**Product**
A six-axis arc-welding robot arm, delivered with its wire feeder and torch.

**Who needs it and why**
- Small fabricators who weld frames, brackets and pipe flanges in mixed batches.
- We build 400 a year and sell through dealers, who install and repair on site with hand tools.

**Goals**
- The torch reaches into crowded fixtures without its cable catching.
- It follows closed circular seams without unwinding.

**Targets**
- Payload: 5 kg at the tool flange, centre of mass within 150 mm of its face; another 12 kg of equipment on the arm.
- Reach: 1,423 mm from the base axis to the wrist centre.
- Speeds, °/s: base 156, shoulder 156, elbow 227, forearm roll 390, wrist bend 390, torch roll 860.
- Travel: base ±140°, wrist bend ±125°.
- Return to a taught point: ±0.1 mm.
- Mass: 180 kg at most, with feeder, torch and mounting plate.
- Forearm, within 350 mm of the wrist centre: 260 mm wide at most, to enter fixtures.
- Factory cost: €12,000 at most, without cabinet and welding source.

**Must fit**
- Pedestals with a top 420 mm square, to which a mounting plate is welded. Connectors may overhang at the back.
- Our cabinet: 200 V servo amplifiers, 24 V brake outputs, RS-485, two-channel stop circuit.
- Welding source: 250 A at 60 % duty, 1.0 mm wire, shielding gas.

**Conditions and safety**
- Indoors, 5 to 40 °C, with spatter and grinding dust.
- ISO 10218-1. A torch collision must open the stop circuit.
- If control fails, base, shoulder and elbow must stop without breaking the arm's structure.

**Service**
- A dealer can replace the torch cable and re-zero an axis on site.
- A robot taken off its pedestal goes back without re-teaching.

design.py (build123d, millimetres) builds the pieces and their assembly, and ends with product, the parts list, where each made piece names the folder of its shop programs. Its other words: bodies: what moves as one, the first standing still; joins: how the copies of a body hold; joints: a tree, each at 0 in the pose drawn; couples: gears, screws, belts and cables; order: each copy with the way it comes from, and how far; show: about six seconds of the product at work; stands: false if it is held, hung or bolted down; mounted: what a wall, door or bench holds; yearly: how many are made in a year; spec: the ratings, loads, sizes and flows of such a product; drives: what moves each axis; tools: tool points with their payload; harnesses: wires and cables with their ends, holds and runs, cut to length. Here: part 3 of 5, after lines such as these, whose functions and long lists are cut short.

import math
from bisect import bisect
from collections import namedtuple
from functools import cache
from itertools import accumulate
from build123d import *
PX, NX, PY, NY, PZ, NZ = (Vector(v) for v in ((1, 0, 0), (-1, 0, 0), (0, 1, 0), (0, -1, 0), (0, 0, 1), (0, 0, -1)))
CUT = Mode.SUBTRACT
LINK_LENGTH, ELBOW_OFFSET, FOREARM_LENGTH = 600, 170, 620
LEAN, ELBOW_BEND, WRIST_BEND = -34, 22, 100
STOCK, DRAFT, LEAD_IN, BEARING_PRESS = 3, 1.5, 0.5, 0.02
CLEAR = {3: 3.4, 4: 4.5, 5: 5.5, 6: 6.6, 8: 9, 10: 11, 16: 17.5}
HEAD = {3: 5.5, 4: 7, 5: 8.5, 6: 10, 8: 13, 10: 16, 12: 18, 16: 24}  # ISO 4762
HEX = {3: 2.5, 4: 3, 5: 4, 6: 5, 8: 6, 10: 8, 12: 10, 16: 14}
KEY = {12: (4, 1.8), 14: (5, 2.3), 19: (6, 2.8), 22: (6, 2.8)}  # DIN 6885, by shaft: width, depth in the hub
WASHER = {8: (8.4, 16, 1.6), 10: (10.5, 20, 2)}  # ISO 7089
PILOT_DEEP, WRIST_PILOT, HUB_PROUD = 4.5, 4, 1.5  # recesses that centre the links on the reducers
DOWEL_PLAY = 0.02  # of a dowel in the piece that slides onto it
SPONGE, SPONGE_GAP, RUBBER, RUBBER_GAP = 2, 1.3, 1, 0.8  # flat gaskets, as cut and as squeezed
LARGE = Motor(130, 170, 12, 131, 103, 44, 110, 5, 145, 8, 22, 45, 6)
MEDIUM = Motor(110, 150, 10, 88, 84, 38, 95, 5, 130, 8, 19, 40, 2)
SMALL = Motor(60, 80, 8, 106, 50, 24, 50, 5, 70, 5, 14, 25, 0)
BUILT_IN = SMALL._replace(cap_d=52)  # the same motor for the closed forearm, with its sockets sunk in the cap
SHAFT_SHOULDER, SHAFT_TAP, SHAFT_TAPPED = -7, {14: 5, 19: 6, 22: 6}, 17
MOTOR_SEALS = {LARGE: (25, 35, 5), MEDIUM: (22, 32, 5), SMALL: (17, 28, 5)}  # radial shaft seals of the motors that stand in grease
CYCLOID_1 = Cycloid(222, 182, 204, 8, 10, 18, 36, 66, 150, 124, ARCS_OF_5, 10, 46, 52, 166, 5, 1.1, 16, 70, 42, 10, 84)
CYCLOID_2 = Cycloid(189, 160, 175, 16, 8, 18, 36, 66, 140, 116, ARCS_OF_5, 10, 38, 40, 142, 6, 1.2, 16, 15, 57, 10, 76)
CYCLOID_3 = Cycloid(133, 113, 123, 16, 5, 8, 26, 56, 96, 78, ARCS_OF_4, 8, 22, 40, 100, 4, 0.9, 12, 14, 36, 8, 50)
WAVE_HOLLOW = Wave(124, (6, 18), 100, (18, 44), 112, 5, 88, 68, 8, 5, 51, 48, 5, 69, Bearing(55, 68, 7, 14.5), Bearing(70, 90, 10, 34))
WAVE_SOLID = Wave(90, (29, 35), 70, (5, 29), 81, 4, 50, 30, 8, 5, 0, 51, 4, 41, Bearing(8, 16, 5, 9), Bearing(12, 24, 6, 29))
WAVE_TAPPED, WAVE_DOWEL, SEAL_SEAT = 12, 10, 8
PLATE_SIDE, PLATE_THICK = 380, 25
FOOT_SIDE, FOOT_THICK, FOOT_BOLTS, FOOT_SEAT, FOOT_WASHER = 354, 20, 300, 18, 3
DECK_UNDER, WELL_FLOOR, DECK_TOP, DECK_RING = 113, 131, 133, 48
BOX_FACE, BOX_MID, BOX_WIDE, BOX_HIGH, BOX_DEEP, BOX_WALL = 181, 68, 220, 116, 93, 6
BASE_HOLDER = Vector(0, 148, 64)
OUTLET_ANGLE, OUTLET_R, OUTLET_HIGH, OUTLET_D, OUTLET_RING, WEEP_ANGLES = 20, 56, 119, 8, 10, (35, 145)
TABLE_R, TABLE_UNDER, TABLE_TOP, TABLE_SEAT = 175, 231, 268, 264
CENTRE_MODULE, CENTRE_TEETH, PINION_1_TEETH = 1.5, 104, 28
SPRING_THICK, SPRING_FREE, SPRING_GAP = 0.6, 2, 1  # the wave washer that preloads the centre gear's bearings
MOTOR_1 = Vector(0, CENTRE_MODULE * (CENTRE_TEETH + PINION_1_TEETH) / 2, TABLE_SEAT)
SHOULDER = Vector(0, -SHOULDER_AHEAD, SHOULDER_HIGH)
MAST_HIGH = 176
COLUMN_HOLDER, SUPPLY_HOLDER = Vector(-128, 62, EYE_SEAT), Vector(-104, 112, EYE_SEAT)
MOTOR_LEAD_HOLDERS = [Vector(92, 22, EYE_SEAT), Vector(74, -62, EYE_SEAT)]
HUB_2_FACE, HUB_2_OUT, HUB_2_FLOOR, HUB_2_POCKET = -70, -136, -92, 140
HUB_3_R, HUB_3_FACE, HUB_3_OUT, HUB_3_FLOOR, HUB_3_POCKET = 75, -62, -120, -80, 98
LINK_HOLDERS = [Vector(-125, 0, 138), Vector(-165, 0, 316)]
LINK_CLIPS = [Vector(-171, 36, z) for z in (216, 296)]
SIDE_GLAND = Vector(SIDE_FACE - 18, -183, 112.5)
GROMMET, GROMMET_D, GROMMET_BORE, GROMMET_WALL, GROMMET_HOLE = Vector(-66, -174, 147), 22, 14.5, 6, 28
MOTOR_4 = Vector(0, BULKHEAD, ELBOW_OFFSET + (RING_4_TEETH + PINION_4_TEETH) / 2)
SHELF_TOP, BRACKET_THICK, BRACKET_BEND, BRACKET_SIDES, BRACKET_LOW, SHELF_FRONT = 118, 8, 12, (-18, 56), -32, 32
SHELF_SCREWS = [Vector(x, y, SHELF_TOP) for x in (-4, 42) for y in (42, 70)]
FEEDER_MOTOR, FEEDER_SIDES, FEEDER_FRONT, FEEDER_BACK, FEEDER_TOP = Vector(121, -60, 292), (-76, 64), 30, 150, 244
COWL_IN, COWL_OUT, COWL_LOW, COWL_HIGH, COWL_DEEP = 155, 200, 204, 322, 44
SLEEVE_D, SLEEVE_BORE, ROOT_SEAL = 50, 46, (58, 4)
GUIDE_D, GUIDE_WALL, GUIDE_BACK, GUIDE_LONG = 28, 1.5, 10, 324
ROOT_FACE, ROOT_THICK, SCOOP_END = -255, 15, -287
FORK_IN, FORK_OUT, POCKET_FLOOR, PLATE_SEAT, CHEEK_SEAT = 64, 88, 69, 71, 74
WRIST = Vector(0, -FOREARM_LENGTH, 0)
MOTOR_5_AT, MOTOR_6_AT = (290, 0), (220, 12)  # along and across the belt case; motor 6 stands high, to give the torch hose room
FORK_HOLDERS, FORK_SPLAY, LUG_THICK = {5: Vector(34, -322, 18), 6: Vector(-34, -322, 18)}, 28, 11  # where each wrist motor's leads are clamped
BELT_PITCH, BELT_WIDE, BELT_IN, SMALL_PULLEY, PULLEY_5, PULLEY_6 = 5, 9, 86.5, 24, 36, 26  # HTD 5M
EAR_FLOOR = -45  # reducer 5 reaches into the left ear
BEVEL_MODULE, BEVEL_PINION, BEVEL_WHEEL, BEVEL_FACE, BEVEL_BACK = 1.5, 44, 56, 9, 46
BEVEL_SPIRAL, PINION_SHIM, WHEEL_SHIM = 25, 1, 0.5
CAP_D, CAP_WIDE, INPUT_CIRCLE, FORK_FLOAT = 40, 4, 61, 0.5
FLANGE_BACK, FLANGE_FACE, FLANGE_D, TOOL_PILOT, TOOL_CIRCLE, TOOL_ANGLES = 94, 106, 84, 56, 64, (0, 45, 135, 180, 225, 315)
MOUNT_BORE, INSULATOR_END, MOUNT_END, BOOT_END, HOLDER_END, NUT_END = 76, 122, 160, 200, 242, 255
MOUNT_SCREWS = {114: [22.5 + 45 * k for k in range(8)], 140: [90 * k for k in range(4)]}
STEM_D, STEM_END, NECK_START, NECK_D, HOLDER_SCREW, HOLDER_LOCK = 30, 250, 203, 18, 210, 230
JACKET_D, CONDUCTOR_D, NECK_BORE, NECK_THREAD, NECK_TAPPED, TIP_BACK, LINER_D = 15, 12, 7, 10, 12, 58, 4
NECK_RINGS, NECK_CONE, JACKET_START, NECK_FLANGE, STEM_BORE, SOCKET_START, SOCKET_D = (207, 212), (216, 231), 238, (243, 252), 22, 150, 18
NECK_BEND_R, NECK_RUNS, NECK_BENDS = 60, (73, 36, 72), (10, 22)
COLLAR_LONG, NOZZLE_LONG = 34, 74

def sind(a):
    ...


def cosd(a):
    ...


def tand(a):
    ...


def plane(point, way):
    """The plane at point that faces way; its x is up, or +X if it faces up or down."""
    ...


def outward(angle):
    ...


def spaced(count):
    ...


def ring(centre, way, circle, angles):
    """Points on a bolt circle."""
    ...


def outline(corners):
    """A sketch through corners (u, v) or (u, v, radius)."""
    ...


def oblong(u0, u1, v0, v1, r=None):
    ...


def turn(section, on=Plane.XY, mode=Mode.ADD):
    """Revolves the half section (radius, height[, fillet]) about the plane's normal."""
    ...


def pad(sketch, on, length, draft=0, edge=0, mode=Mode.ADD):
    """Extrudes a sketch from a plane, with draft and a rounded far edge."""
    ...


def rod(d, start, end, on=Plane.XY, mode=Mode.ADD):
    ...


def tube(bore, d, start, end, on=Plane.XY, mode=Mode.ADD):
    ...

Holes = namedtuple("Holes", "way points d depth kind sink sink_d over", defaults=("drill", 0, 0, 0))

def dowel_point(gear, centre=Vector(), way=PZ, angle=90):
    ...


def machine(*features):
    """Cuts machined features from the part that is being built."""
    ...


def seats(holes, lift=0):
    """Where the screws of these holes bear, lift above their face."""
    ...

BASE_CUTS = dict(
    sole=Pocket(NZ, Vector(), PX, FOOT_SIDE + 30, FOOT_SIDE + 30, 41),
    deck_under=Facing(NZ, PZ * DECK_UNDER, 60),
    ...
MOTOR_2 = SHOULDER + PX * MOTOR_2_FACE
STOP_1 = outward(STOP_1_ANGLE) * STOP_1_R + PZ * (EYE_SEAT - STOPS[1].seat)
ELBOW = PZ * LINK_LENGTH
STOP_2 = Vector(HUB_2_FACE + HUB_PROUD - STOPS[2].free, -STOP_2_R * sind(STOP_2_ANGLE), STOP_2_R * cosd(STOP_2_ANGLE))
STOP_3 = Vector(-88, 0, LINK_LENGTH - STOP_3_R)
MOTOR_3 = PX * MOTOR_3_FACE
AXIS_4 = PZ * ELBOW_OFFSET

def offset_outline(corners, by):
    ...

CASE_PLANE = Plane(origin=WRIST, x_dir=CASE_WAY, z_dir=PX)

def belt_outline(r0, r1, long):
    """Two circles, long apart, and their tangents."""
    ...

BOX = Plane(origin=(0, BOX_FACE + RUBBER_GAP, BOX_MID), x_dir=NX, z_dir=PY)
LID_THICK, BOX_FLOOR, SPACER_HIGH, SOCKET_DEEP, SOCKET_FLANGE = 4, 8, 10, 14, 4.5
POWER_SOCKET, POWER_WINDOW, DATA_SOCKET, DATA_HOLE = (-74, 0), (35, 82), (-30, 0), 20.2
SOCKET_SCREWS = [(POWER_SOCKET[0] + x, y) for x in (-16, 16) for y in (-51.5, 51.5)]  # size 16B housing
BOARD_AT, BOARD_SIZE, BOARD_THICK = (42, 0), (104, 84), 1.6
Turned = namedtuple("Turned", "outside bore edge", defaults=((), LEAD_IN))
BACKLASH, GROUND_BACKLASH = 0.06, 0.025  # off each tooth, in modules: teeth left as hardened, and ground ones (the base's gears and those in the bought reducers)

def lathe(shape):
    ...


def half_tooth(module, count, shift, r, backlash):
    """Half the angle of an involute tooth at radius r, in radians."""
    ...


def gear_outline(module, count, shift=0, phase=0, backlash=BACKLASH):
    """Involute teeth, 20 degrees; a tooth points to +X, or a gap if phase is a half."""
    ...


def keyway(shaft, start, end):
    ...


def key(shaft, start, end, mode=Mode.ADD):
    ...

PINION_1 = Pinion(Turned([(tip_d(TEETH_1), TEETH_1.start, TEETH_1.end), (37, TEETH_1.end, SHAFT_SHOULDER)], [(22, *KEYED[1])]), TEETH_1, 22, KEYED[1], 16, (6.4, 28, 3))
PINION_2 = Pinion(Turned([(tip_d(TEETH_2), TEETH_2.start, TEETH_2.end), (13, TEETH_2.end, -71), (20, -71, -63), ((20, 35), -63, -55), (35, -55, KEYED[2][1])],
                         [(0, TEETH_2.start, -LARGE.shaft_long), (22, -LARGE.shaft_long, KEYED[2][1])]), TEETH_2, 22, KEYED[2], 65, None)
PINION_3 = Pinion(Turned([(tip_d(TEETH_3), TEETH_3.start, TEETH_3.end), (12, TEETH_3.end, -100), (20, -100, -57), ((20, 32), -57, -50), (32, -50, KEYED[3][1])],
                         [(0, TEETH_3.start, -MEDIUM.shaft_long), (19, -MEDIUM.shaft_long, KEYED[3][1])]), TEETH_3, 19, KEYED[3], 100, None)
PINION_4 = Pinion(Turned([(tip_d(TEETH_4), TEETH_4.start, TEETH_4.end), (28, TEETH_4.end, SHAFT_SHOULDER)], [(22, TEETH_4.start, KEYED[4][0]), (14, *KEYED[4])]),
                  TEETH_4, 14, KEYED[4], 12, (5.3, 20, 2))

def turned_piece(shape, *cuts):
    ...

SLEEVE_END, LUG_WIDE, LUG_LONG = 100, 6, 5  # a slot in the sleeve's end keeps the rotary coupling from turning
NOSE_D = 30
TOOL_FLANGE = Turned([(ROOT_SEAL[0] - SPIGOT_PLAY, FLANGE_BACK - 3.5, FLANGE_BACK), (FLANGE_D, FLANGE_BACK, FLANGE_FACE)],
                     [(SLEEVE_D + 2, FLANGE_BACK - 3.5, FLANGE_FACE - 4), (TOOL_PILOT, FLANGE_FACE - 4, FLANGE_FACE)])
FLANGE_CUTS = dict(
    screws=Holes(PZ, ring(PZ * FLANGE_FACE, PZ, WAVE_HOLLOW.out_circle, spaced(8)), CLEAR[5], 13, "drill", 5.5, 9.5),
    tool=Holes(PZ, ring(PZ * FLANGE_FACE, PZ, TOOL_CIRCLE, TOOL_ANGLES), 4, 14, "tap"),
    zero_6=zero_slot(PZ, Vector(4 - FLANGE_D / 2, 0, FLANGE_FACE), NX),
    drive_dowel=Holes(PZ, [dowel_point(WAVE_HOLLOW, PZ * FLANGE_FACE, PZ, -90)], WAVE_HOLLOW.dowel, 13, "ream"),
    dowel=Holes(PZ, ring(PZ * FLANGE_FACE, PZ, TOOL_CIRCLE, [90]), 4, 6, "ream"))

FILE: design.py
INSULATOR = Turned([(TOOL_PILOT - 0.1, FLANGE_FACE - 3, FLANGE_FACE), (FLANGE_D, FLANGE_FACE, FLANGE_FACE + 2), (MOUNT_BORE - 0.1, FLANGE_FACE + 2, INSULATOR_END)],
                   [(SLEEVE_D, FLANGE_FACE - 3, INSULATOR_END)])


def radial(d, z, angle):
    """The plane that faces outward on a cylinder about z."""
    way = outward(angle)
    return Plane(origin=way * (d / 2) + PZ * z, x_dir=PZ, z_dir=way)


MOUNT_SEATS = [radial(FLANGE_D, z, a) for z, angles in MOUNT_SCREWS.items() for a in angles]
INSULATOR_CUTS = dict(
    screws=Holes(PZ, ring(PZ * INSULATOR_END, PZ, TOOL_CIRCLE, TOOL_ANGLES), CLEAR[4], 17, "drill", 8, 7.5),
    dowel=Holes(PZ, ring(PZ * INSULATOR_END, PZ, TOOL_CIRCLE, [90]), 4.1, 17))
INSULATOR_TAPS = [Holes(on.z_dir, [on.offset((MOUNT_BORE - FLANGE_D) / 2).origin], 6, 12, "tap") for on in MOUNT_SEATS[:8]]  # for steel inserts
MOUNT_SLEEVE = Turned([(FLANGE_D, FLANGE_FACE + 2, MOUNT_END)], [(MOUNT_BORE, FLANGE_FACE + 2, MOUNT_END)])
MOUNT_HOLES = [Holes(on.z_dir, [on.origin], CLEAR[4], 6) for on in MOUNT_SEATS]
TORCH_HOLDER = Turned([(48, BOOT_END, 218), ((48, 37), 218, HOLDER_END)], [(STEM_D + 0.1, BOOT_END, HOLDER_END)], 1)
HOLDER_HOLES = [Holes(PX, [Vector(r, 0, z)], d, 11, "tap") for r, z, d in ((24, HOLDER_SCREW, 5), (22, HOLDER_LOCK, 3))]
# From the end of the neck. The tip holder seats on the neck's conductor and carries the current; collar and bush cover it, so that all outside is dead.
NECK_COLLAR = Turned([(24, -COLLAR_LONG + 2, 2)], [(NECK_D + 0.3, -COLLAR_LONG + 2, 0), (JACKET_D + 0.3, 0, 2)])
TIP_HOLDER = Turned([(NECK_THREAD, -10, 0), (8.6, 0, 2), (14, 2, 6), (10.6, 6, 8), (12, 8, 20), (10, 20, 66)], [(5, -10, 54), (6, 54, 66)])
GAS_PORTS = [Holes(way, [way * 5 + PZ * 48], 2, 4) for way in (PX, NX, PY, NY)]

NOZZLE = Turned([(20, 24, 22 + NOZZLE_LONG - 16), ((20, 18), 22 + NOZZLE_LONG - 16, 22 + NOZZLE_LONG)], [(16, 24, 44), (15, 44, 22 + NOZZLE_LONG)], 0.4)


def make_tool_flange():
    return turned_piece(TOOL_FLANGE, *FLANGE_CUTS.values())


def make_insulator():
    return turned_piece(INSULATOR, *INSULATOR_CUTS.values(), *INSULATOR_TAPS)


def make_mount_sleeve():
    return turned_piece(MOUNT_SLEEVE, *MOUNT_HOLES)


def make_torch_holder():
    return turned_piece(TORCH_HOLDER, *HOLDER_HOLES)


def neck_path(start=NECK_START, end=0):
    """The swan neck's centre line: forward by the first bend, back by the second; end is counted from the neck's end."""
    with BuildLine() as path:
        run = Line((0, start), (0, NECK_START + NECK_RUNS[0]))
        for angle, length in ((-NECK_BENDS[0], NECK_RUNS[1]), (NECK_BENDS[1], NECK_RUNS[2] + end)):
            heading = math.degrees(math.atan2((run % 1).Y, (run % 1).X))
            centre = run @ 1 + Vector(-sind(heading), cosd(heading)) * math.copysign(NECK_BEND_R, angle)
            bend = ThreePointArc(*(centre + (run @ 1 - centre).rotate(Axis.Z, angle * share) for share in (0, 0.5, 1)))
            run = Line(bend @ 1, bend @ 1 + (bend % 1) * length)
    return Plane.XZ * path.wire()


NECK_END = Plane(origin=neck_path() @ 1, x_dir=PY.cross(neck_path() % 1), z_dir=neck_path() % 1)


def make_neck_collar():
    return turned_piece(NECK_COLLAR)


def make_tip_holder():
    return turned_piece(TIP_HOLDER, *GAS_PORTS)


def make_gas_nozzle():
    return turned_piece(NOZZLE)


# ================================================================ bought: servo motors (flange face on z = 0, shaft toward -z)
SOCKET_APART, SUNK_SOCKETS = 14, [(10.3, 7.3), (16.3, 7.3)]  # Micro-Fit 2x3 and 2x5


def motor_sockets(m):
    """Mouths of the power and the resolver socket, and the way that the plugs come out."""
    if m is BUILT_IN:
        return [outward(135) * (m.cap_d / 2 + 1) + PZ * (m.length + z) for z in (16.5, 6)], outward(135)
    if m is SMALL:
        return [Vector(-m.side / 2, side * 10, m.length + 2) for side in (1, -1)], NX
    return [Vector(-m.side / 2 - 12, side * SOCKET_APART, m.length + 8) for side in (-1, 1)], NZ


def motor_bearing_seats(m):
    return 2, m.length - 10


def make_motor_housing(m):
    half, corners = m.side / 2, ring(Vector(), PZ, m.circle, spaced(4))
    with BuildPart() as housing:
        with BuildSketch():
            Rectangle(m.side, m.side)
            Circle(m.corner / 2, mode=Mode.INTERSECT)
            with Locations(corners):
                Circle(CLEAR[m.screw] / 2, mode=CUT)
        extrude(amount=m.length)
        with BuildSketch(Plane.XY.offset(m.flange)):
            with Locations([c + c.normalized() * 14 for c in corners]):
                RectangleRounded(HEAD[m.screw] + 23, HEAD[m.screw] + 23, HEAD[m.screw] / 2 + 1)
        extrude(amount=m.length, mode=CUT)
        if m in (SMALL, BUILT_IN):  # its body's edges are turned round
            tube(m.side + 6, m.corner + 2, m.flange, m.length, mode=CUT)
        if m.ribs:
            with BuildSketch(Plane.XY.offset(m.flange + 4)):
                with PolarLocations(half, 4):
                    with GridLocations(1, 66 / m.ribs, 1, m.ribs):
                        Circle(4.5)
            extrude(amount=m.length - m.flange - 12, mode=CUT)
        turn([(0, -m.pilot_high), (m.pilot / 2 - 0.52, -m.pilot_high), (m.pilot / 2 - 0.02, 0.5 - m.pilot_high), (m.pilot / 2 - 0.02, 0), (0, 0)])
        turn([(0, m.length), (m.cap_d / 2, m.length), (m.cap_d / 2 - 1, m.length + m.cap, m.cap / 7), (0, m.length + m.cap)])
        if m is LARGE:
            with BuildSketch(Plane.XY.offset(m.length + 3)):
                with PolarLocations(m.cap_d / 2 + 1, 20):
                    Circle(3.5)
            extrude(amount=m.cap - 14, mode=CUT)
        with BuildSketch(Plane.XY.offset(m.length - 7)):  # seam of the end shield
            Rectangle(m.side + 2, m.side + 2)
            Rectangle(m.side - 1.6, m.side - 1.6, mode=CUT)
        extrude(amount=0.8, mode=CUT)
        mouths, out = motor_sockets(m)
        for mouth, (wide, high) in zip(mouths, SUNK_SOCKETS):
            if m is BUILT_IN:
                pad(oblong(-high / 2 - 1.2, high / 2 + 1.2, -wide / 2 - 1.2, wide / 2 + 1.2), plane(mouth, out), -7.5)
                pad(oblong(-high / 2, high / 2, -wide / 2, wide / 2), plane(mouth, out), -6, mode=CUT)
            elif m is SMALL:
                rod(15, -14, 0, plane(mouth, out))
                tube(8, 12, -6, 0, plane(mouth, out), CUT)
            else:
                rod(19, -24, 0, plane(mouth, out))
                rod(16, 0, half + 20 - m.cap_d / 2, plane(mouth + PZ * 13, PX))
                tube(12, 16, -10, 0, plane(mouth, out), CUT)
        front, back = motor_bearing_seats(m)
        gap, seat, room, cap = m.shaft / 2 + 0.1, m.shaft, m.side * 0.4, m.cap_d / 2 - 7
        turn([(0, -9), (gap + 1.5, -9), (gap + 1.5, front), (seat, front), (seat, front + 10), (room, front + 10), (room, back - 2), (seat, back - 2), (seat, back + 8), (gap, back + 8),
              (gap, m.length + 2), (cap, m.length + 2), (cap, m.length + m.cap - 4), (0, m.length + m.cap - 4)], mode=CUT)
        if m in MOTOR_SEALS:
            rod(MOTOR_SEALS[m][1], -m.pilot_high, 0, mode=CUT)
    return housing.part


def make_motor_stator(m):
    """Lamination stack with its end windings."""
    bore, back, end = m.side * 0.24, m.side * 0.4, m.length * 0.62
    with BuildPart() as stator:
        turn([(bore, 21), (bore + 2, 21), (bore + 2, 14, 2), (back - 2, 14, 2), (back - 2, 21), (back, 21), (back, end - 7), (back - 2, end - 7), (back - 2, end, 2),
              (bore + 2, end, 2), (bore + 2, end - 7), (bore, end - 7)])
    return stator.part


def make_motor_rotor(m):
    """Keyed shaft with magnets, brake disc and resolver rotor."""
    with BuildPart() as rotor:
        lathe(Turned([(m.shaft, -m.shaft_long, m.length + 16)]))
        rod(m.shaft + 3, SHAFT_SHOULDER, motor_bearing_seats(m)[0])
        rod(m.side * 0.48 - 1, 21, m.length * 0.62 - 7)
        rod(m.side * 0.6, m.length * 0.66 + 3.2, m.length * 0.66 + 5.8)
        rod(m.shaft + 8, m.length + 4, m.length + 15)
        key(m.shaft, 2 - m.shaft_long, SHAFT_SHOULDER - 1)
        rod(SHAFT_TAP[m.shaft], -m.shaft_long, SHAFT_TAPPED - m.shaft_long, mode=CUT)
    return rotor.part


def make_motor_brake(m):
    bore, rim, start, slot = m.shaft / 2 + 2, m.side * 0.4, m.length * 0.66, m.side * 0.3 + 1
    with BuildPart() as brake:
        turn([(bore, start), (rim, start), (rim, m.length - 12), (bore, m.length - 12), (bore, start + 6), (slot, start + 6), (slot, start + 3), (bore, start + 3)])
    return brake.part


def make_motor_resolver(m):
    return make_ring(m.shaft + 9, m.cap_d - 14, 13, m.length + 2)


def make_ring(bore, d, wide, start=0):
    with BuildPart() as piece:
        tube(bore, d, start, start + wide)
    return piece.part


def make_bearing(bore, d, wide):
    """A sealed ball bearing in one piece."""
    low, high = bore / 2 + (d - bore) * 0.16, d / 2 - (d - bore) * 0.14
    with BuildPart() as bearing:
        lathe(Turned([(d, 0, wide)], [(bore, 0, wide)], 0.3))
        for start in (0, wide - 0.4):
            tube(2 * low, 2 * high, start, start + 0.4, mode=CUT)
    return bearing.part


def make_wave_spring():
    """Preload washer with four waves for a 65 bearing seat, drawn free about the middle of its gap."""
    with BuildPart() as spring:
        wave = [(x, (SPRING_GAP - SPRING_THICK + (SPRING_FREE - SPRING_THICK) * cosd(x * 11)) / 2) for x in range(-34, 35, 2)]
        pad(outline([*wave, *((x, z + SPRING_THICK) for x, z in wave[::-1])]), Plane.XZ.offset(-34), 68)
        tube(57, 64.5, -1, 2, mode=Mode.INTERSECT)
    return spring.part


def make_lip_seal(bore, d, wide):
    a, b = bore / 2, d / 2
    with BuildPart() as seal:
        turn([(a + 1, 0), (b, 0), (b, wide), (b - 1.5, wide), (b - 1.5, 1.5), (a + 2.2, 1.5), (a + 1.8, wide - 1), (a, wide - 1), (a, wide - 2.5)])
    return seal.part


def make_o_ring(bore, cord):
    with BuildPart() as seal:
        Torus((bore + cord) / 2, cord / 2)
    return seal.part


# ================================================================ bought: cycloidal reducers (output face on z = 0, motor toward +z)
def crank_radius(c):
    return (c.sun + c.planet) / 2


def post_radius(c):
    return (c.bore + c.pin_circle) / 4 - c.pin / 2


def disc_levels(c):
    """Where the two discs begin, and their thickness."""
    thick = (c.high - 36) / 3
    return (23, 23.5 + thick), thick


def back_plate(c):
    (_, second), thick = disc_levels(c)
    return second + thick + 1


def is_hollow(c):
    return c.sun > c.planet


def make_cycloid_case(c):
    with BuildPart() as case:
        lathe(Turned([(c.spigot - 0.04, PILOT_DEEP + 1, c.front), (c.flange, c.front, c.seat), (c.spigot - 0.04, c.seat, c.high - 2)],
                     [(c.spigot - 8, PILOT_DEEP + 1, 22), (c.pin_circle, 22, back_plate(c)), (c.spigot - 8, back_plate(c), c.high - 2)]))
        with BuildSketch(Plane.XY.offset(22.6)):
            with PolarLocations(c.pin_circle / 2, c.pins):
                Circle(c.pin / 2)
        extrude(amount=back_plate(c) - 23.2)
        tube(c.spigot - 3.2, c.spigot + 1, c.seat + 2, c.seat + 4.7, mode=CUT)
        machine(Holes(NZ, ring(PZ * c.front, PZ, c.circle, spaced(c.count)), CLEAR[c.screw], c.seat - c.front + 1))
    return case.part


def make_cycloid_carrier(c):
    r, back = crank_radius(c), back_plate(c)
    with BuildPart() as carrier:
        lathe(Turned([(c.carrier - 0.04, 0, 13), (c.carrier - 6, 13, 22)]))
        lathe(Turned([(c.carrier - 6, back, back + 9), (c.carrier, back + 9, c.high)]))
        for side in (-1, 1):
            rod(0.7 * r, 21, back + 1, plane((0, side * post_radius(c), 0), PZ))
            rod(c.crank + 0.06, 11, c.high, plane((side * r, 0, 0), PZ), CUT)
            if not is_hollow(c):
                rod(c.planet + 3.5, 0, 11, plane((side * r, 0, 0), PZ), CUT)
        rod(c.bore, 0, c.high, mode=CUT)
        if is_hollow(c):
            rod(65 - BEARING_PRESS, c.high - 7, c.high, mode=CUT)
            rod(60, c.high - 8, c.high, mode=CUT)
            rod(OUTLET_D, 0, c.high, plane(outward(OUTLET_ANGLE) * OUTLET_R, PZ), CUT)  # grease way
        for point in ring(Vector(), PZ, c.out_circle, c.out_angles):
            rod(c.out_screw, 0, 18, plane(point, PZ), CUT)
        rod(c.dowel + DOWEL_PLAY, 0, c.dowel + 3, plane(dowel_point(c), PZ), CUT)
    return carrier.part


def make_cycloid_crank(c):
    """Eccentric shaft with its needle cages and its spur gear."""
    (levels, thick), gear_at = disc_levels(c), c.high + 2 if is_hollow(c) else 2.5
    with BuildPart() as crank:
        rod(c.crank, min(gear_at, 11.2), max(gear_at + 8, c.high - 2))
        for level, side in zip(levels, (1, -1)):
            rod(c.crank + 8, level, level + thick, plane((side * c.throw, 0, 0), PZ))
        pad(gear_outline(1, c.planet, 0 if is_hollow(c) else -0.3, 0 if c.planet % 2 else 0.5, GROUND_BACKLASH), Plane.XY.offset(gear_at), 8)
    return crank.part


def make_cycloid_disc(c):
    r, big, small, points = crank_radius(c), c.pin_circle / 2, c.pin / 2 + 0.12, []
    for k in range(12 * (c.pins - 1)):
        t = k * math.tau / (12 * (c.pins - 1))
        lean = t + math.atan2(math.sin((1 - c.pins) * t), big / (c.throw * c.pins) - math.cos((1 - c.pins) * t))
        points.append((big * math.cos(t) - small * math.cos(lean) - c.throw * math.cos(c.pins * t), big * math.sin(t) - small * math.sin(lean) - c.throw * math.sin(c.pins * t)))
    with BuildPart() as disc:
        with BuildSketch():
            add(Face(Wire([Edge.make_three_point_arc(points[k - 1], points[k], points[k + 1]) for k in range(0, len(points), 2)])))
            Circle(c.bore / 2 + c.throw, mode=CUT)
            with PolarLocations(r, 2):
                Circle(c.crank / 2 + 4.03, mode=CUT)
            with PolarLocations(post_radius(c), 2, 90):
                Circle(0.35 * r + c.throw + 0.5, mode=CUT)
        extrude(amount=disc_levels(c)[1])
    return disc.part


# ================================================================ bought: strain wave gears (output face on z = 0, input toward +z)
def wave_sizes(w):
    """Radius of the output, top of its plate, middle of the rollers, and the rim of the cup."""
    return w.output / 2, w.front.at + w.front.wide, 12 if w.bore else 9.5, w.back.at - 0.5


def roller_section(w, play=0):
    r, _, mid, _ = wave_sizes(w)
    half = (4 if w.bore else 2.8) + play
    return [(r - half, mid), (r, mid - half), (r + half, mid), (r, mid + half)]


def make_wave_case(w):
    """Circular spline with the outer ring of the crossed roller bearing."""
    outside = sorted([(w.flange, *w.flange_at), (w.spigot - 0.04, *w.spigot_at)], key=lambda step: step[1])
    with BuildPart() as case:
        lathe(Turned(outside, [(w.output + 0.3, outside[0][1], w.back.at), (w.back.d, w.back.at, outside[1][2])]))
        turn(roller_section(w), mode=CUT)
        for point in ring(Vector(), PZ, w.circle, spaced(8)):
            rod(CLEAR[w.screw], *w.flange_at, plane(point, PZ), CUT)
    return case.part


def make_wave_rollers(w):
    with BuildPart() as rollers:
        turn(roller_section(w))
    return rollers.part


def make_flexspline(w):
    """The thin cup on its output flange."""
    r, top, _, rim = wave_sizes(w)
    mouth = [(ROOT_SEAL[0], 0, SEAL_SEAT), (w.bore, SEAL_SEAT, w.front.at - 1)] if w.bore else [(0, 0, w.front.at - 1)]
    with BuildPart() as cup:
        lathe(Turned([(2 * r - 0.04, 0, rim)], [*mouth, (w.front.d - 3, w.front.at - 1, w.front.at), (w.front.d, w.front.at, top), (2 * r - 1.6, top, rim)], 0.3))
        turn(roller_section(w, 0.05), mode=CUT)
        for point in ring(Vector(), PZ, w.out_circle, spaced(w.out_count)):
            rod(w.out_screw, 0, WAVE_TAPPED, plane(point, PZ), CUT)
        rod(w.dowel + 0.02, 0, WAVE_DOWEL / 2 + 1, plane(dowel_point(w), PZ), CUT)
    return cup.part


def make_wave_generator(w):
    """The input shaft with its cam; it runs in a ball bearing at each end."""
    r, top, _, rim = wave_sizes(w)
    shaft = [(w.front.bore, w.front.at, top), (w.front.bore + 2, top, rim - 8.5), (2 * r - 1.7, rim - 8.5, rim - 0.5), (w.back.bore + 3, rim - 0.5, w.back.at), (w.back.bore, w.back.at, w.input_end)]
    with BuildPart() as plug:
        if w.bore:
            lathe(Turned([*shaft, (53.96, w.input_end, w.input_end + 4)], [(w.bore, w.front.at, w.input_end + 4)], 0.3))
            for point in ring(Vector(), PZ, INPUT_CIRCLE, spaced(6)):
                rod(3, w.input_end - 9, w.input_end, plane(point, PZ), CUT)
        else:
            lathe(Turned(shaft, edge=0.3))
            key(12, w.input_end - 11, w.input_end - 1)
    return plug.part


# ================================================================ bought: bevel gears, pulleys, belts
def make_bevel_gear(count, mate, bore, phase, hand, back):
    """Spiral bevel gear with its cone's tip at the origin."""
    m, cone = BEVEL_MODULE, math.degrees(math.atan2(count, mate))
    far = m / 2 * math.hypot(count, mate)
    near, spur = 1 - BEVEL_FACE / far, count / cosd(cone)
    spot = lambda high, share: ((far * sind(cone) + high * cosd(cone)) * share, (far * cosd(cone) - high * sind(cone)) * share)
    twist = lambda share: hand * math.degrees(tand(BEVEL_SPIRAL) * math.log(share) / sind(cone))
    flank = [(high, (m * spur / 2 + high) * half_tooth(m, spur, 0, m * spur / 2 + high, 0.04)) for high in (-1.5 * m, 0, m)]
    profile = [*flank, *((high, -half) for high, half in flank[::-1])]
    tooth = Solid.make_loft([Wire.make_polygon([(spot(high, share)[0], half * share, spot(high, share)[1]) for high, half in profile]).rotate(Axis.Z, twist(share))
                             for share in (near, (near + 1) / 2, 1)])
    toe, heel = spot(-1.25 * m, near - 0.01), spot(-1.25 * m, 1.01)
    with BuildPart() as gear:
        turn([(bore / 2, BEVEL_BACK - 10), (toe[0] - 0.1, BEVEL_BACK - 10), toe, heel, (heel[0] - 1, back), (bore / 2, back)])
        add([tooth.rotate(Axis.Z, (k + phase) * 360 / count) for k in range(count)])
        if bore in KEY:
            keyway(bore, BEVEL_BACK - 11, back)
        else:
            machine(Holes(PZ, ring(PZ * back, PZ, INPUT_CIRCLE, spaced(6)), CLEAR[3], 10.1))
    return gear.part


def pulley_r(teeth):
    return teeth * BELT_PITCH / math.tau - 0.57


def make_pulley(teeth, bore, hub, flanged=False):
    """Timing pulley, drawn at its distance from the forearm's middle."""
    r, start, end = pulley_r(teeth), BELT_IN - 0.5, BELT_IN + BELT_WIDE + 0.5
    with BuildPart() as pulley:
        with BuildSketch(Plane.XY.offset(start)):
            Circle(r)
            with PolarLocations(r - 0.6, teeth):
                Circle(1.55, mode=CUT)
        extrude(amount=end - start)
        for level in (start - 1, end) if flanged else ():
            rod(2 * r + 5, level, level + 1)
        lathe(Turned([(bore + 5, hub, hub + 0.5), (26, hub + 0.5, start)], edge=0.1))
        rod(bore, hub, end + 1, mode=CUT)
        keyway(bore, hub, end + 1)
        rod(3, 0, 13, plane(PZ * PULLEY_SCREW, PY), CUT)
    return pulley.part


PULLEY_SCREW = BELT_IN - 3.4


def make_belt(teeth, apart):
    with BuildPart() as belt:
        for more, mode in ((1.7, Mode.ADD), (0.02, CUT)):
            pad(belt_outline(pulley_r(teeth) + more, pulley_r(SMALL_PULLEY) + more, apart), Plane.XY.offset(BELT_IN), BELT_WIDE, mode=mode)
    return belt.part


# ================================================================ bought: welding gear
FEEDER_OUTLET, FEEDER_INLET = AXIS_4 + PY * 12, Vector(-56, 162, 150)
FEEDER_HOLDERS = {5: Vector(50, FEEDER_FRONT, ELBOW_OFFSET), 6: Vector(-50, FEEDER_FRONT, ELBOW_OFFSET)}
SWITCH_SOCKET = Vector(-62, 22, 138)
CAP_SCREWS, COWL_SCREWS = ring(FEEDER_MOTOR + PY * 14, PY, 46, spaced(3)), [Vector(COWL_IN + 10, 24, z) for z in (COWL_LOW + 25, COWL_HIGH - 25)]


def cowl_outline(inset):
    """Half an oval, with its flat side toward the motor."""
    left, right, low, high = COWL_IN + inset, COWL_OUT - inset, COWL_LOW + inset, COWL_HIGH - inset
    with BuildSketch() as sketch:
        with Locations((COWL_IN + 6, (low + high) / 2)):
            Ellipse((high - low) / 2, right - COWL_IN - 6, rotation=90)
        split(bisect_by=Plane.YZ.offset(left))
    return sketch.sketch


def make_wire_feeder():
    """Motor, gear case, and the roll case with its door and two pressure knobs."""
    (left, right), motor = FEEDER_SIDES, plane(FEEDER_MOTOR, PY)
    side = [(FEEDER_FRONT, SHELF_TOP, 9), (FEEDER_BACK, SHELF_TOP, 14), (FEEDER_BACK, FEEDER_TOP, 46), (FEEDER_FRONT, FEEDER_TOP, 34)]
    wheel = Vector(108, FEEDER_FRONT, 254)  # the gear case's second shaft
    with BuildPart() as feeder:
        for reach in FEEDER_SIDES:  # the roll case lies behind the arm housing
            pad(outline(side), Plane.YZ, reach, edge=6)
        pad(offset_outline(side, -8), Plane.YZ.offset(left), -7, 8)  # door, with hinges, latch and the caps of the rolls' axles
        for y in (52, 104):
            rod(9, 0, 24, plane((left - 4, y, SHELF_TOP + 8), PY))
        turn([(0, 0), (6, 0), (6, 11), (10, 11), (9, 18, 2), (0, 18)], plane((left, 86, FEEDER_TOP - 22), NX))
        for y in (68, 110):
            for z in (-17, 17):
                turn([(0, 0), (15, 0), (14, 10, 2), (5, 10), (5, 9), (0, 9)], plane((left, y, ELBOW_OFFSET + z), NX))
            turn([(0, -4), (5, -4), (5, 8), (11, 8), (10, 28, 3), (0, 28)], plane((-8, y, FEEDER_TOP), PZ))  # pressure knob
        turn([(0, 0), (NOSE_D / 2, 0), (NOSE_D / 2, 14), (25, 14, 1), (25, 20), (0, 20)], plane(FEEDER_OUTLET, PY))
        rod(30, -14, 0, plane(FEEDER_INLET, PY))
        rod(10, 0, 10, plane(SWITCH_SOCKET, PY))
        turn([(0, 14), (30, 14), (30, 22), (31, 22), (31, 70), (33, 70, 1), (33, 95), (0, 95)], motor)
        for end, r, deep in ((FEEDER_MOTOR, 33, 50), (Vector(36, 0, 236), 23, 44)):  # the gear case's two arms
            way = Vector(end.X - wheel.X, 0, end.Z - wheel.Z)
            for reach in (-deep / 2, deep / 2):
                pad(belt_outline(34, r, way.length), Plane(origin=wheel + PY * 28, x_dir=way, z_dir=PY), reach, DRAFT, 6)
        turn([(0, -6), (14, -6, 2), (16, 0), (39, 0, 6), (39, 58, 8), (0, 58)], plane(wheel, PY))
        for point in ring(wheel, PY, 54, (85, 145, 215, 285)):
            rod(7, 0, 3, plane(point, NY))
        pad(cowl_outline(3.5), Plane.XZ.offset(-COWL_SCREWS[0].Y), COWL_SCREWS[0].Y - COWL_DEEP - 4, edge=2)  # terminal box
        pad(oblong(wheel.X, COWL_IN + 12, 232, 292, 6), Plane.XZ.offset(-COWL_DEEP - 0.5), -10, edge=3)
        pad(oblong(left + 8, right - 8, 46, 136, 6), Plane.XY.offset(SHELF_TOP + 18), 76, mode=CUT)
        for point in SHELF_SCREWS:
            rod(6, 0, 14, plane(point, PZ), CUT)
        for point in FEEDER_HOLDERS.values():
            rod(6, 0, 11, plane(point, PY), CUT)
        for point in CAP_SCREWS:
            rod(3, 0, 10, plane(point, PY), CUT)
        for point in COWL_SCREWS:
            rod(4, 0, 12, plane(point, PY), CUT)
    return feeder.part


def make_feeder_cap():
    with BuildPart() as cap:
        turn([(0, 0), (32, 0, 4), (32, 14), (0, 14)], plane(FEEDER_MOTOR, PY))
        machine(Holes(NY, [p + NY * 14 for p in CAP_SCREWS], CLEAR[3], 15, "drill", 4, 6))
    return cap.part


COWL_HOLES = Holes(NY, [Vector(p.X, 0, p.Z) for p in COWL_SCREWS], CLEAR[4], 25, "drill", 3, 8)


def make_feeder_cover():
    with BuildPart() as cover:
        pad(cowl_outline(0), Plane.XZ, -COWL_DEEP)
        fillet(cover.faces().sort_by(Axis.Y)[0].edges().filter_by(GeomType.LINE, reverse=True), 7)
        pad(cowl_outline(3), Plane.XZ.offset(-5), -COWL_DEEP, mode=CUT)
        for point in COWL_SCREWS:
            rod(10, 0, point.Y - 4, plane(point, NY))
        machine(COWL_HOLES)
    return cover.part


def make_shock_sensor():
    """The dead housing of the torch mount, with the collision switch under its rubber boot, and the keyed stem."""
    with BuildPart() as sensor:
        turn([(20, INSULATOR_END), (MOUNT_BORE / 2 - 0.05, INSULATOR_END), (MOUNT_BORE / 2 - 0.05, MOUNT_END), (40, MOUNT_END), (40, 170, 2), (37, 172), (39, 174, 1),
              (38, 183, 4), (30, 184), (30, BOOT_END, 4), (STEM_D / 2, BOOT_END), (STEM_D / 2, STEM_END), (STEM_BORE / 2 + LEAD_IN, STEM_END), (STEM_BORE / 2, STEM_END - LEAD_IN),
              (STEM_BORE / 2, SOCKET_START + 4), (20, SOCKET_START + 4)])
        for on in MOUNT_SEATS[8:]:
            rod(4, -15, 0, on, CUT)
        rod(6, STEM_D / 2 - 1, 20, plane(PZ * HOLDER_SCREW, PX), CUT)
        pad(oblong(0, STEM_BORE / 2 + 2, -2.01, 2.01), Plane.XY.offset(STEM_END), NECK_FLANGE[0] - STEM_END - 1, mode=CUT)
    return sensor.part


def make_mount_liner():
    return turned_piece(Turned([(40, SOCKET_START, SOCKET_START + 4), (STEM_BORE, SOCKET_START + 4, NECK_FLANGE[0] - 1)], [(SOCKET_D, SOCKET_START, NECK_FLANGE[0] - 1)], 0.3))


def make_neck_socket():
    """The mount's live core: the coupling's pin turns in its contact bands and gas seal at one end, the neck's cone seats in the other."""
    with BuildPart() as socket:
        turn([(6, SOCKET_START), (SOCKET_D / 2, SOCKET_START), (SOCKET_D / 2, NECK_CONE[1]), (JACKET_D / 2, NECK_CONE[1]), (CONDUCTOR_D / 2, NECK_CONE[0]),
              (CONDUCTOR_D / 2, NECK_START - 1), (2.5, NECK_START - 1), (2.5, COUPLING_END + 1), (6, COUPLING_END + 1)])
    return socket.part


HOSE_END, COUPLING_RING_AT, COUPLING_END, SLIP_RINGS = 76, 86, 176, (127, 132, 137, 142)


def make_rotary_coupling():
    return turned_piece(Turned([(16, HOSE_END, SOCKET_START - 0.2), (11.96, SOCKET_START - 0.2, COUPLING_END)], [(4, HOSE_END, COUPLING_END)]))


def make_coupling_jacket():
    """It covers the live coupling and the hose's plug, and carries the switch's slip rings."""
    with BuildPart() as jacket:
        lathe(Turned([(30, HOSE_END - 12, 80), (45, 80, COUPLING_RING_AT - 2.2), (40, COUPLING_RING_AT - 2.2, COUPLING_RING_AT + 2.2), (45, COUPLING_RING_AT + 2.2, SLEEVE_END),
                      (26, SLEEVE_END, SOCKET_START - 0.2)], [(23, HOSE_END - 12, HOSE_END), (16, HOSE_END, SOCKET_START - 0.2)]))
        pad(oblong(20, SLEEVE_D / 2 - 0.5, -LUG_WIDE / 2, LUG_WIDE / 2), Plane.XY.offset(SLEEVE_END), -LUG_LONG)
    return jacket.part


def make_brush_block():
    with BuildPart() as block:
        tube(33, 40, SLIP_RINGS[0] - 2, SLIP_RINGS[-1] + 5)
        for z in SLIP_RINGS:
            tube(28.04, 34, z + 0.5, z + 2.5)
        pad(oblong(0, 21, -4, 4), Plane.XY.offset(INSULATOR_END), 30, mode=Mode.INTERSECT)
    return block.part


def neck_layer(bore, d, start, end):
    """One of the neck's three tubes, which the torch maker bends together."""
    path = neck_path(start, end)
    with BuildPart() as layer:
        with BuildSketch(Plane.XY.offset(start)):
            Circle(d / 2)
            Circle(bore / 2, mode=CUT)
        sweep(path=path)
    return layer.part


def make_torch_neck():
    """The dead outer tube. Its flange centres it in the stem, and the key clocks it."""
    outer = neck_layer(JACKET_D, NECK_D, NECK_FLANGE[1], -18)
    with BuildPart() as neck:
        add(outer)
        tube(JACKET_D, STEM_BORE - 0.03, *NECK_FLANGE)
        pad(oblong(NECK_D / 2, STEM_BORE / 2 + 1.8, -2, 2), Plane.XY.offset(NECK_FLANGE[0]), NECK_FLANGE[1] - NECK_FLANGE[0])
    return neck.part


def make_neck_jacket():
    sleeve = neck_layer(CONDUCTOR_D, JACKET_D, NECK_FLANGE[0], -18)
    with BuildPart() as jacket:
        add(sleeve)
        tube(CONDUCTOR_D, SOCKET_D - 0.4, JACKET_START, NECK_FLANGE[0])
        turn([(CONDUCTOR_D / 2, -18), (NECK_D / 2, -18), (NECK_D / 2, 0), (JACKET_D / 2, 0), (JACKET_D / 2, -15), (CONDUCTOR_D / 2, -15)], NECK_END)
    return jacket.part


def make_neck_conductor():
    """75 mm2 of copper, with the contact cone and the grooves of two gas seals."""
    core = neck_layer(NECK_BORE, CONDUCTOR_D, JACKET_START, -15)
    bore, r = NECK_BORE / 2, CONDUCTOR_D / 2
    with BuildPart() as conductor:
        add(core)
        turn([(bore, NECK_START), (r - 0.5, NECK_START), (r - 0.03, NECK_START + 1), (r - 0.03, NECK_CONE[0] - 0.3), (JACKET_D / 2, NECK_CONE[1]), (JACKET_D / 2, NECK_CONE[1] + 2),
              (SOCKET_D / 2 - 0.5, NECK_CONE[1] + 2), (SOCKET_D / 2 - 0.5, JACKET_START), (bore, JACKET_START)])
        for z in NECK_RINGS:
            tube(9.5, CONDUCTOR_D + 1, z - 1.05, z + 1.05, mode=CUT)
        tube(NECK_BORE, JACKET_D, -15, 2, NECK_END)
        rod(NECK_THREAD, -NECK_TAPPED, 2, NECK_END, CUT)
    return conductor.part


def make_neck_nut():
    """The captive union nut, which draws the cone into its socket."""
    with BuildPart() as nut:
        lathe(Turned([(36, HOLDER_END + 0.5, NUT_END)], [(STEM_D, HOLDER_END + 0.5, NECK_FLANGE[1]), (NECK_D + 0.3, NECK_FLANGE[1], NUT_END)]))
        pad(oblong(-20, 20, -17, 17), Plane.XY.offset(HOLDER_END), 20, mode=Mode.INTERSECT)
    return nut.part


def make_nozzle_bush():
    return turned_piece(Turned([(20, 2, 4), (17, 4, 22), (13, 22, 42)], [(14.2, 2, 7), (12, 7, 21), (10.3, 21, 42)], 0.3))


def make_nozzle_seat():
    """The brass shell of the bush, which takes the nozzle."""
    return turned_piece(Turned([(20, 4, 24), (16, 24, 36)], [(17, 4, 22), (13, 22, 36)], 0.3))


def make_contact_tip():
    return turned_piece(Turned([(6, TIP_BACK, 66), (8, 66, 86), ((8, 5), 86, 94)], [(1.2, TIP_BACK, 94)], 0.3))


def make_neck_liner():
    """The steel spiral that leads the wire to the contact tip; the gas passes between the ribs of its nipple and along its outside."""
    path = Wire([*neck_path().edges(), Edge.make_line(NECK_END.origin, NECK_END.offset(TIP_BACK).origin)])
    with BuildPart() as liner:
        with BuildSketch(Plane.XY.offset(NECK_START)):
            Circle(LINER_D / 2)
            Circle(0.75, mode=CUT)
        sweep(path=path)
        with BuildSketch(Plane.XY.offset(NECK_START)):
            for angle in (0, 90):
                SlotOverall(NECK_BORE - 0.2, 1.2, rotation=angle)
            Circle(1, mode=CUT)
        extrude(amount=6)
    return liner.part


# ================================================================ bought: fastenings and fittings
def hex_socket(across, top, deep):
    with BuildSketch(Plane.XY.offset(top)) as socket:
        RegularPolygon(across / 2, 6, major_radius=False)
    extrude(socket.sketch, -deep, mode=CUT)


def hexagon(across, start, end):
    with BuildSketch(Plane.XY.offset(start)) as flats:
        RegularPolygon(across / 2, 6, major_radius=False)
    extrude(flats.sketch, end - start)


@cache
def make_screw(standard, d, length):
    r, tip = d / 2, min(0.12 * d, 0.6)
    head = {"ISO4762": [(HEAD[d] / 2, 0), (HEAD[d] / 2, 0.9 * d), (HEAD[d] / 2 - 0.09 * d, d)], "ISO7380": [(0.95 * d, 0), (0.95 * d, 0.1 * d), (0.75 * d, 0.38 * d), (0.45 * d, 0.55 * d)],
            "ISO4026": []}[standard]
    top = head[-1][1] if head else 0
    with BuildPart() as screw:
        turn([(0, -length), (r - tip, -length), (r, tip - length), (r, 0), *head, (0, top)])
        hex_socket(HEX[d] if standard == "ISO4762" else d * (0.625 if head else 0.5), top, 0.55 * top or 0.4 * d)
    return screw.part


def make_dowel(d, length):
    return turned_piece(Turned([(d, 0, length)], edge=d / 10))


def make_diamond_pin(p):
    """DIN 6321 C. Its head stands on z = 0, and is relieved to two lands, which face along x."""
    r, land, shank = p.head / 2, p.land / 2, (p.shank + p.tight) / 2
    reach = math.sqrt(r ** 2 - land ** 2)
    with BuildPart() as pin:
        turn([(0, -p.long), (shank - LEAD_IN, -p.long), (shank, LEAD_IN - p.long), (shank, 0), (r, 0), (r, p.high - p.lead), (r - p.lead * tand(15), p.high), (0, p.high)])
        relief = [(-p.head, land), (-reach, land), (0, land + reach * tand(30)), (reach, land), (p.head, land), (p.head, p.head), (-p.head, p.head)]
        for side in (-1, 1):
            pad(outline([(x, side * y) for x, y in relief]), Plane.XY, p.high, mode=CUT)
    return pin.part


def make_insert():
    return turned_piece(Turned([(6, -8.5, -0.5)], [(4, -8.5, -0.5)], 0.2))


def make_key():
    with BuildPart() as piece:
        key(12, 0, 10)
    return piece.part


def make_circlip():
    """DIN 471, 70 x 2.5."""
    with BuildPart() as clip:
        with BuildSketch():
            Circle(38)
            Circle(33.5, mode=CUT)
            with Locations((36, 0)):
                Rectangle(10, 6, mode=CUT)
        extrude(amount=2.5)
    return clip.part


def make_sealing_cap():
    return turned_piece(Turned([(CAP_D + 0.7, 0, CAP_WIDE)], [(0, 0, 1.5), (CAP_D - 4, 1.5, CAP_WIDE)]))

def make_grommet():
    """Its flange lies inside the side box; the cables' jackets end in it, and are potted with silicone."""
    return turned_piece(Turned([(GROMMET_D + 1.4, -GROMMET_WALL, 0), (GROMMET_D + 5, 0, 2)], [(GROMMET_BORE, -GROMMET_WALL, 2)]))


def make_lifting_eye():
    """DIN 580 M8."""
    with BuildPart() as eye:
        turn([(0, -13), (4, -13), (4, 0), (10, 0), (10, 3), (6, 7), (0, 7)])
        with Locations(Location((0, 0, 20), (90, 0, 0))):
            Torus(14, 4, rotation=(0, 0, 90))
    return eye.part


Holder = namedtuple("Holder", "bore high")
CONDUIT_HOLDER, ELBOW_HOLDER, BUNDLE_HOLDER, SUPPLY_CLIP = Holder(28.5, 23), Holder(22, 20), Holder(18, 20), Holder(19.5, 18)
LEAD_HOLDER, FEEDER_CLIP, FORK_HOLDER = Holder(9.5, 38), Holder(7.5, 36), Holder(7.5, 20)


def make_holder(h):
    """A hinged clamp on an M6 stud; the cable runs along x."""
    with BuildPart() as holder:
        turn([(0, -8), (3, -8), (3, 0), (8, 0), (8, 2), (5, 4), (5, h.high), (0, h.high)])
        rod(h.bore + 7, -8, 8, plane(PZ * h.high, PX))
        pad(oblong(-7, 7, -4, 4), Plane.XY.offset(h.high), h.bore / 2 + 6)
        rod(h.bore, -9, 9, plane(PZ * h.high, PX), CUT)
    return holder.part


def make_gland(d, bore):
    """Split conduit gland with strain relief; its thread points to -z."""
    with BuildPart() as gland:
        turn([(0, -8), (d / 2, -8), (d / 2, 5), (d / 2 + 3, 5), (d / 2 + 3, 20, 3), (0, 20)])
        hexagon(d + 4, 0, 5)
        rod(bore, -9, 21, mode=CUT)
    return gland.part


MODULE_PITCH = 15
SOCKET_PINS = [*((x, (k - 1.5) * MODULE_PITCH + y) for k in range(3) for y, row in ((-3, (-10, 0, 10)), (4, (-10.5, -3.5, 3.5, 10.5))) for x in row),
               *((5 * column - 10, 1.5 * MODULE_PITCH + y) for y in (-4.5, 0, 4.5) for column in range(5)), (0, 36)]


def make_power_socket():
    """Size 16B bulkhead housing with four modules, the frame's earth contact and the pins for the locking levers."""
    with BuildPart() as socket:
        pad(oblong(-21.5, 21.5, -56.5, 56.5, 4), Plane.XY, SOCKET_FLANGE)
        pad(oblong(-20, 20, -45, 45, 5), Plane.XY, 27)
        pad(oblong(-17, 17, -40, 40, 3), Plane.XY, -SOCKET_DEEP)
        pad(oblong(-17, 17, -42, 42, 3), Plane.XY.offset(14), 14, mode=CUT)
        for k, (x, y) in enumerate(SOCKET_PINS):
            rod(4 if k < 21 and k % 7 < 3 else 1.6, 14, 23, plane((x, y, 0), PZ))
        for side in (-1, 1):
            for way in (PX, NX):
                rod(7, 19, 25, plane((0, side * 32, 16), way))
        for x, y in SOCKET_SCREWS:
            rod(CLEAR[4], 0, SOCKET_FLANGE, plane((x - POWER_SOCKET[0], y, 0), PZ), CUT)
    return socket.part


def make_data_socket():
    """M23 receptacle for single-hole mounting."""
    with BuildPart() as socket:
        lathe(Turned([(20, -SOCKET_DEEP, 0), (28, 0, 4), (23, 4, 22)], [(0, -SOCKET_DEEP, 10), (19, 10, 22)]))
    return socket.part


def make_socket_nut():
    with BuildPart() as nut:
        hexagon(24, 0, 4)
        rod(20, 0, 4, mode=CUT)
    return nut.part


def make_spacer():
    with BuildPart() as spacer:
        hexagon(5.5, 0, SPACER_HIGH)
        rod(3, -LID_THICK, 0)
        rod(3, 3, SPACER_HIGH, mode=CUT)
    return spacer.part


# ================================================================ where everything sits
BASE = COLUMN = Pos(0, 0, PLATE_THICK)
LINK = COLUMN * Pos(SHOULDER) * Rot(LEAN, 0, 0)
ARM = LINK * Pos(ELBOW) * Rot(ELBOW_BEND, 0, 0)
FORE = ARM * Pos(AXIS_4)
HAND = FORE * Pos(WRIST) * Rot(WRIST_BEND, 0, 0)


def at(link, point, way):
    return link * plane(point, way).location


def up(z):
    return Pos(0, 0, z)


FLIP = Rot(180, 0, 0)
TOOL = at(HAND, Vector(), NY)
TIP = TOOL * NECK_END.location
EAR = at(HAND, Vector(), PX)
LID = BASE * BOX.offset(BOX_DEEP + SPONGE_GAP).location
BOARD = LID * Pos(*BOARD_AT, -SPACER_HIGH) * FLIP
CASE = FORE * CASE_PLANE.location
CYCLOIDS = {1: CYCLOID_1, 2: CYCLOID_2, 3: CYCLOID_3}
GEAR = {1: at(BASE, PZ * DECK_TOP, PZ), 2: at(COLUMN, SHOULDER + PX * HUB_2_FACE, PX), 3: at(ARM, PX * HUB_3_FACE, PX),
        4: at(FORE, PY * ROOT_FACE, PY), 5: at(FORE, WRIST + PX * EAR_FLOOR, NX), 6: at(HAND, NY * FLANGE_BACK, PY)}
CASE_TURN = {1: 0, 2: -LEAN, 3: ELBOW_BEND}  # of each cycloidal case against its carrier
CARRIER = {n: GEAR[n] * Rot(0, 0, -CASE_TURN[n]) for n in CYCLOIDS}
WAVES = {4: WAVE_HOLLOW, 5: WAVE_SOLID, 6: WAVE_HOLLOW}
OUTPUT = {4: GEAR[4], 5: at(HAND, PX * EAR_FLOOR, NX), 6: GEAR[6]}
CRANKS = {n: [CARRIER[n] * Pos(side * crank_radius(c), 0, 0) * Rot(0, 0, CASE_TURN[n] * c.pins) for side in (1, -1)] for n, c in CYCLOIDS.items()}
DISCS = {n: [CRANKS[n][0] * Pos(side * c.throw, 0, level) * Rot(0, 0, -CASE_TURN[n] * c.pins) * Pos(-crank_radius(c), 0, 0) * Rot(0, 0, 90 - 90 * side)
             for side, level in zip((1, -1), disc_levels(c)[0])] for n, c in CYCLOIDS.items()}
CYCLOID_RATIO = {n: 1 + c.pins * c.planet / c.sun for n, c in CYCLOIDS.items()}
MOTOR_SIZE = {1: LARGE, 2: LARGE, 3: MEDIUM, 4: SMALL, 5: BUILT_IN, 6: BUILT_IN}
MOTOR = {1: at(COLUMN, MOTOR_1, PZ) * Rot(0, 0, 180), 2: at(COLUMN, MOTOR_2, PX), 3: at(ARM, MOTOR_3, PX) * Rot(0, 0, 180), 4: at(ARM, MOTOR_4, PY) * Rot(0, 0, 90),
         5: CASE * Pos(*MOTOR_5_AT, -PLATE_SEAT) * Rot(0, 0, 90), 6: CASE * Pos(*MOTOR_6_AT, PLATE_SEAT) * Rot(0, 0, 90) * FLIP}
ROTOR = {**MOTOR, 1: at(COLUMN, MOTOR_1, PZ) * Rot(0, 0, 180 / PINION_1_TEETH), 4: at(ARM, MOTOR_4, PY),
         2: at(COLUMN, MOTOR_2, PX) * Rot(0, 0, -CASE_TURN[2] * CYCLOID_RATIO[2]), 3: at(ARM, MOTOR_3, PX) * Rot(0, 0, -CASE_TURN[3] * CYCLOID_RATIO[3])}
PINIONS = {1: PINION_1, 2: PINION_2, 3: PINION_3, 4: PINION_4}
BELT_6_SLOPE = math.degrees(math.atan2(MOTOR_6_AT[1], MOTOR_6_AT[0]))
GLAND_1, GLAND_3 = at(COLUMN, PZ * (TABLE_SEAT + MAST_HIGH), PZ), at(ARM, SIDE_GLAND, NZ)
BASE_CLAMP = at(BASE, BASE_HOLDER, NZ) * Rot(0, 0, 90)
CONDUIT_CLAMPS = [at(COLUMN, COLUMN_HOLDER, PZ) * Rot(0, 0, 190), at(LINK, LINK_HOLDERS[0], NX)]
ELBOW_CLAMP = at(LINK, LINK_HOLDERS[1], NX) * Rot(0, 0, 22)
SUPPLY_CLAMPS = [at(COLUMN, SUPPLY_HOLDER, PZ) * Rot(0, 0, 215), *(at(LINK, p, NX) for p in LINK_CLIPS)]
LEAD_CLAMPS = [at(COLUMN, p, PZ) * Rot(0, 0, 90) for p in MOTOR_LEAD_HOLDERS]
FEEDER_CLAMPS = {n: at(ARM, p, NY) * Rot(0, 0, 90) for n, p in FEEDER_HOLDERS.items()}
FORK_CLAMPS = {n: at(FORE, p, NZ) * Rot(0, 0, 90 - math.copysign(FORK_SPLAY, p.X)) for n, p in FORK_HOLDERS.items()}
GUIDE = at(FORE, PY * GUIDE_BACK, NY)

Screws = namedtuple("Screws", "body d length places standard", defaults=("ISO4762",))


def on_holes(link, holes, lift=0):
    return [link * seat for seat in seats(holes, lift)]


def on_circle(place, circle, angles):
    return [place * Pos(p) for p in ring(Vector(), PZ, circle, angles)]


def motor_screws(n):
    return on_circle(MOTOR[n] * up(MOTOR_SIZE[n].flange), MOTOR_SIZE[n].circle, spaced(4))


def case_screws(n):
    return on_circle(GEAR[n] * up(CYCLOIDS[n].front) * FLIP, CYCLOIDS[n].circle, spaced(CYCLOIDS[n].count))


CARRIER_GRIP = {1: DECK_TOP - DECK_UNDER, 2: HUB_2_FACE - HUB_2_FLOOR, 3: HUB_3_FACE - HUB_3_FLOOR}


def carrier_screws(n, washer=True):
    c = CYCLOIDS[n]
    return on_circle(CARRIER[n] * up(-CARRIER_GRIP[n] - washer * WASHER[c.out_screw][2]) * FLIP, c.out_circle, c.out_angles)


# The buffers meet their lugs within 2 degrees past the range, and the controller brakes ahead of them. The pins stay straight at the drives' rated torque.
# In a run into them at full speed and reach (A1 248 J, A2 174 J, A3 75 J) the soft neck bends by up to 25 degrees at 560 N m (elbow 290), which limits the force
# to 15, 21 and 8 kN. The stop block then carries 65 MPa, the lugs' roots 90, and the seats are pressed with 155 at most, at the edges of their mouths. Each pin is then renewed with its buffer, from outside.
BUFFERS = {1: at(COLUMN, STOP_1, NZ), 2: at(LINK, STOP_2, PX), 3: at(LINK, STOP_3, PX)}
SCREWS = {
    "Foot bolt": Screws("base", 16, 40, on_holes(BASE, BASE_CUTS["foot_bolts"], FOOT_WASHER)),
    "Deck screw": Screws("base", 10, 35, carrier_screws(1)),
    "Box screw": Screws("base", 6, 20, on_holes(BASE, BASE_CUTS["box_screws"], BOX_FLOOR + RUBBER_GAP)),
    "Deck plug": Screws("base", 8, 10, on_holes(BASE, BASE_CUTS["fixture"]), "ISO4026"),
    "Drain plug A1": Screws("base", 16, 16, on_holes(BASE, BASE_CUTS["outlet_plug"]), "ISO4026"),
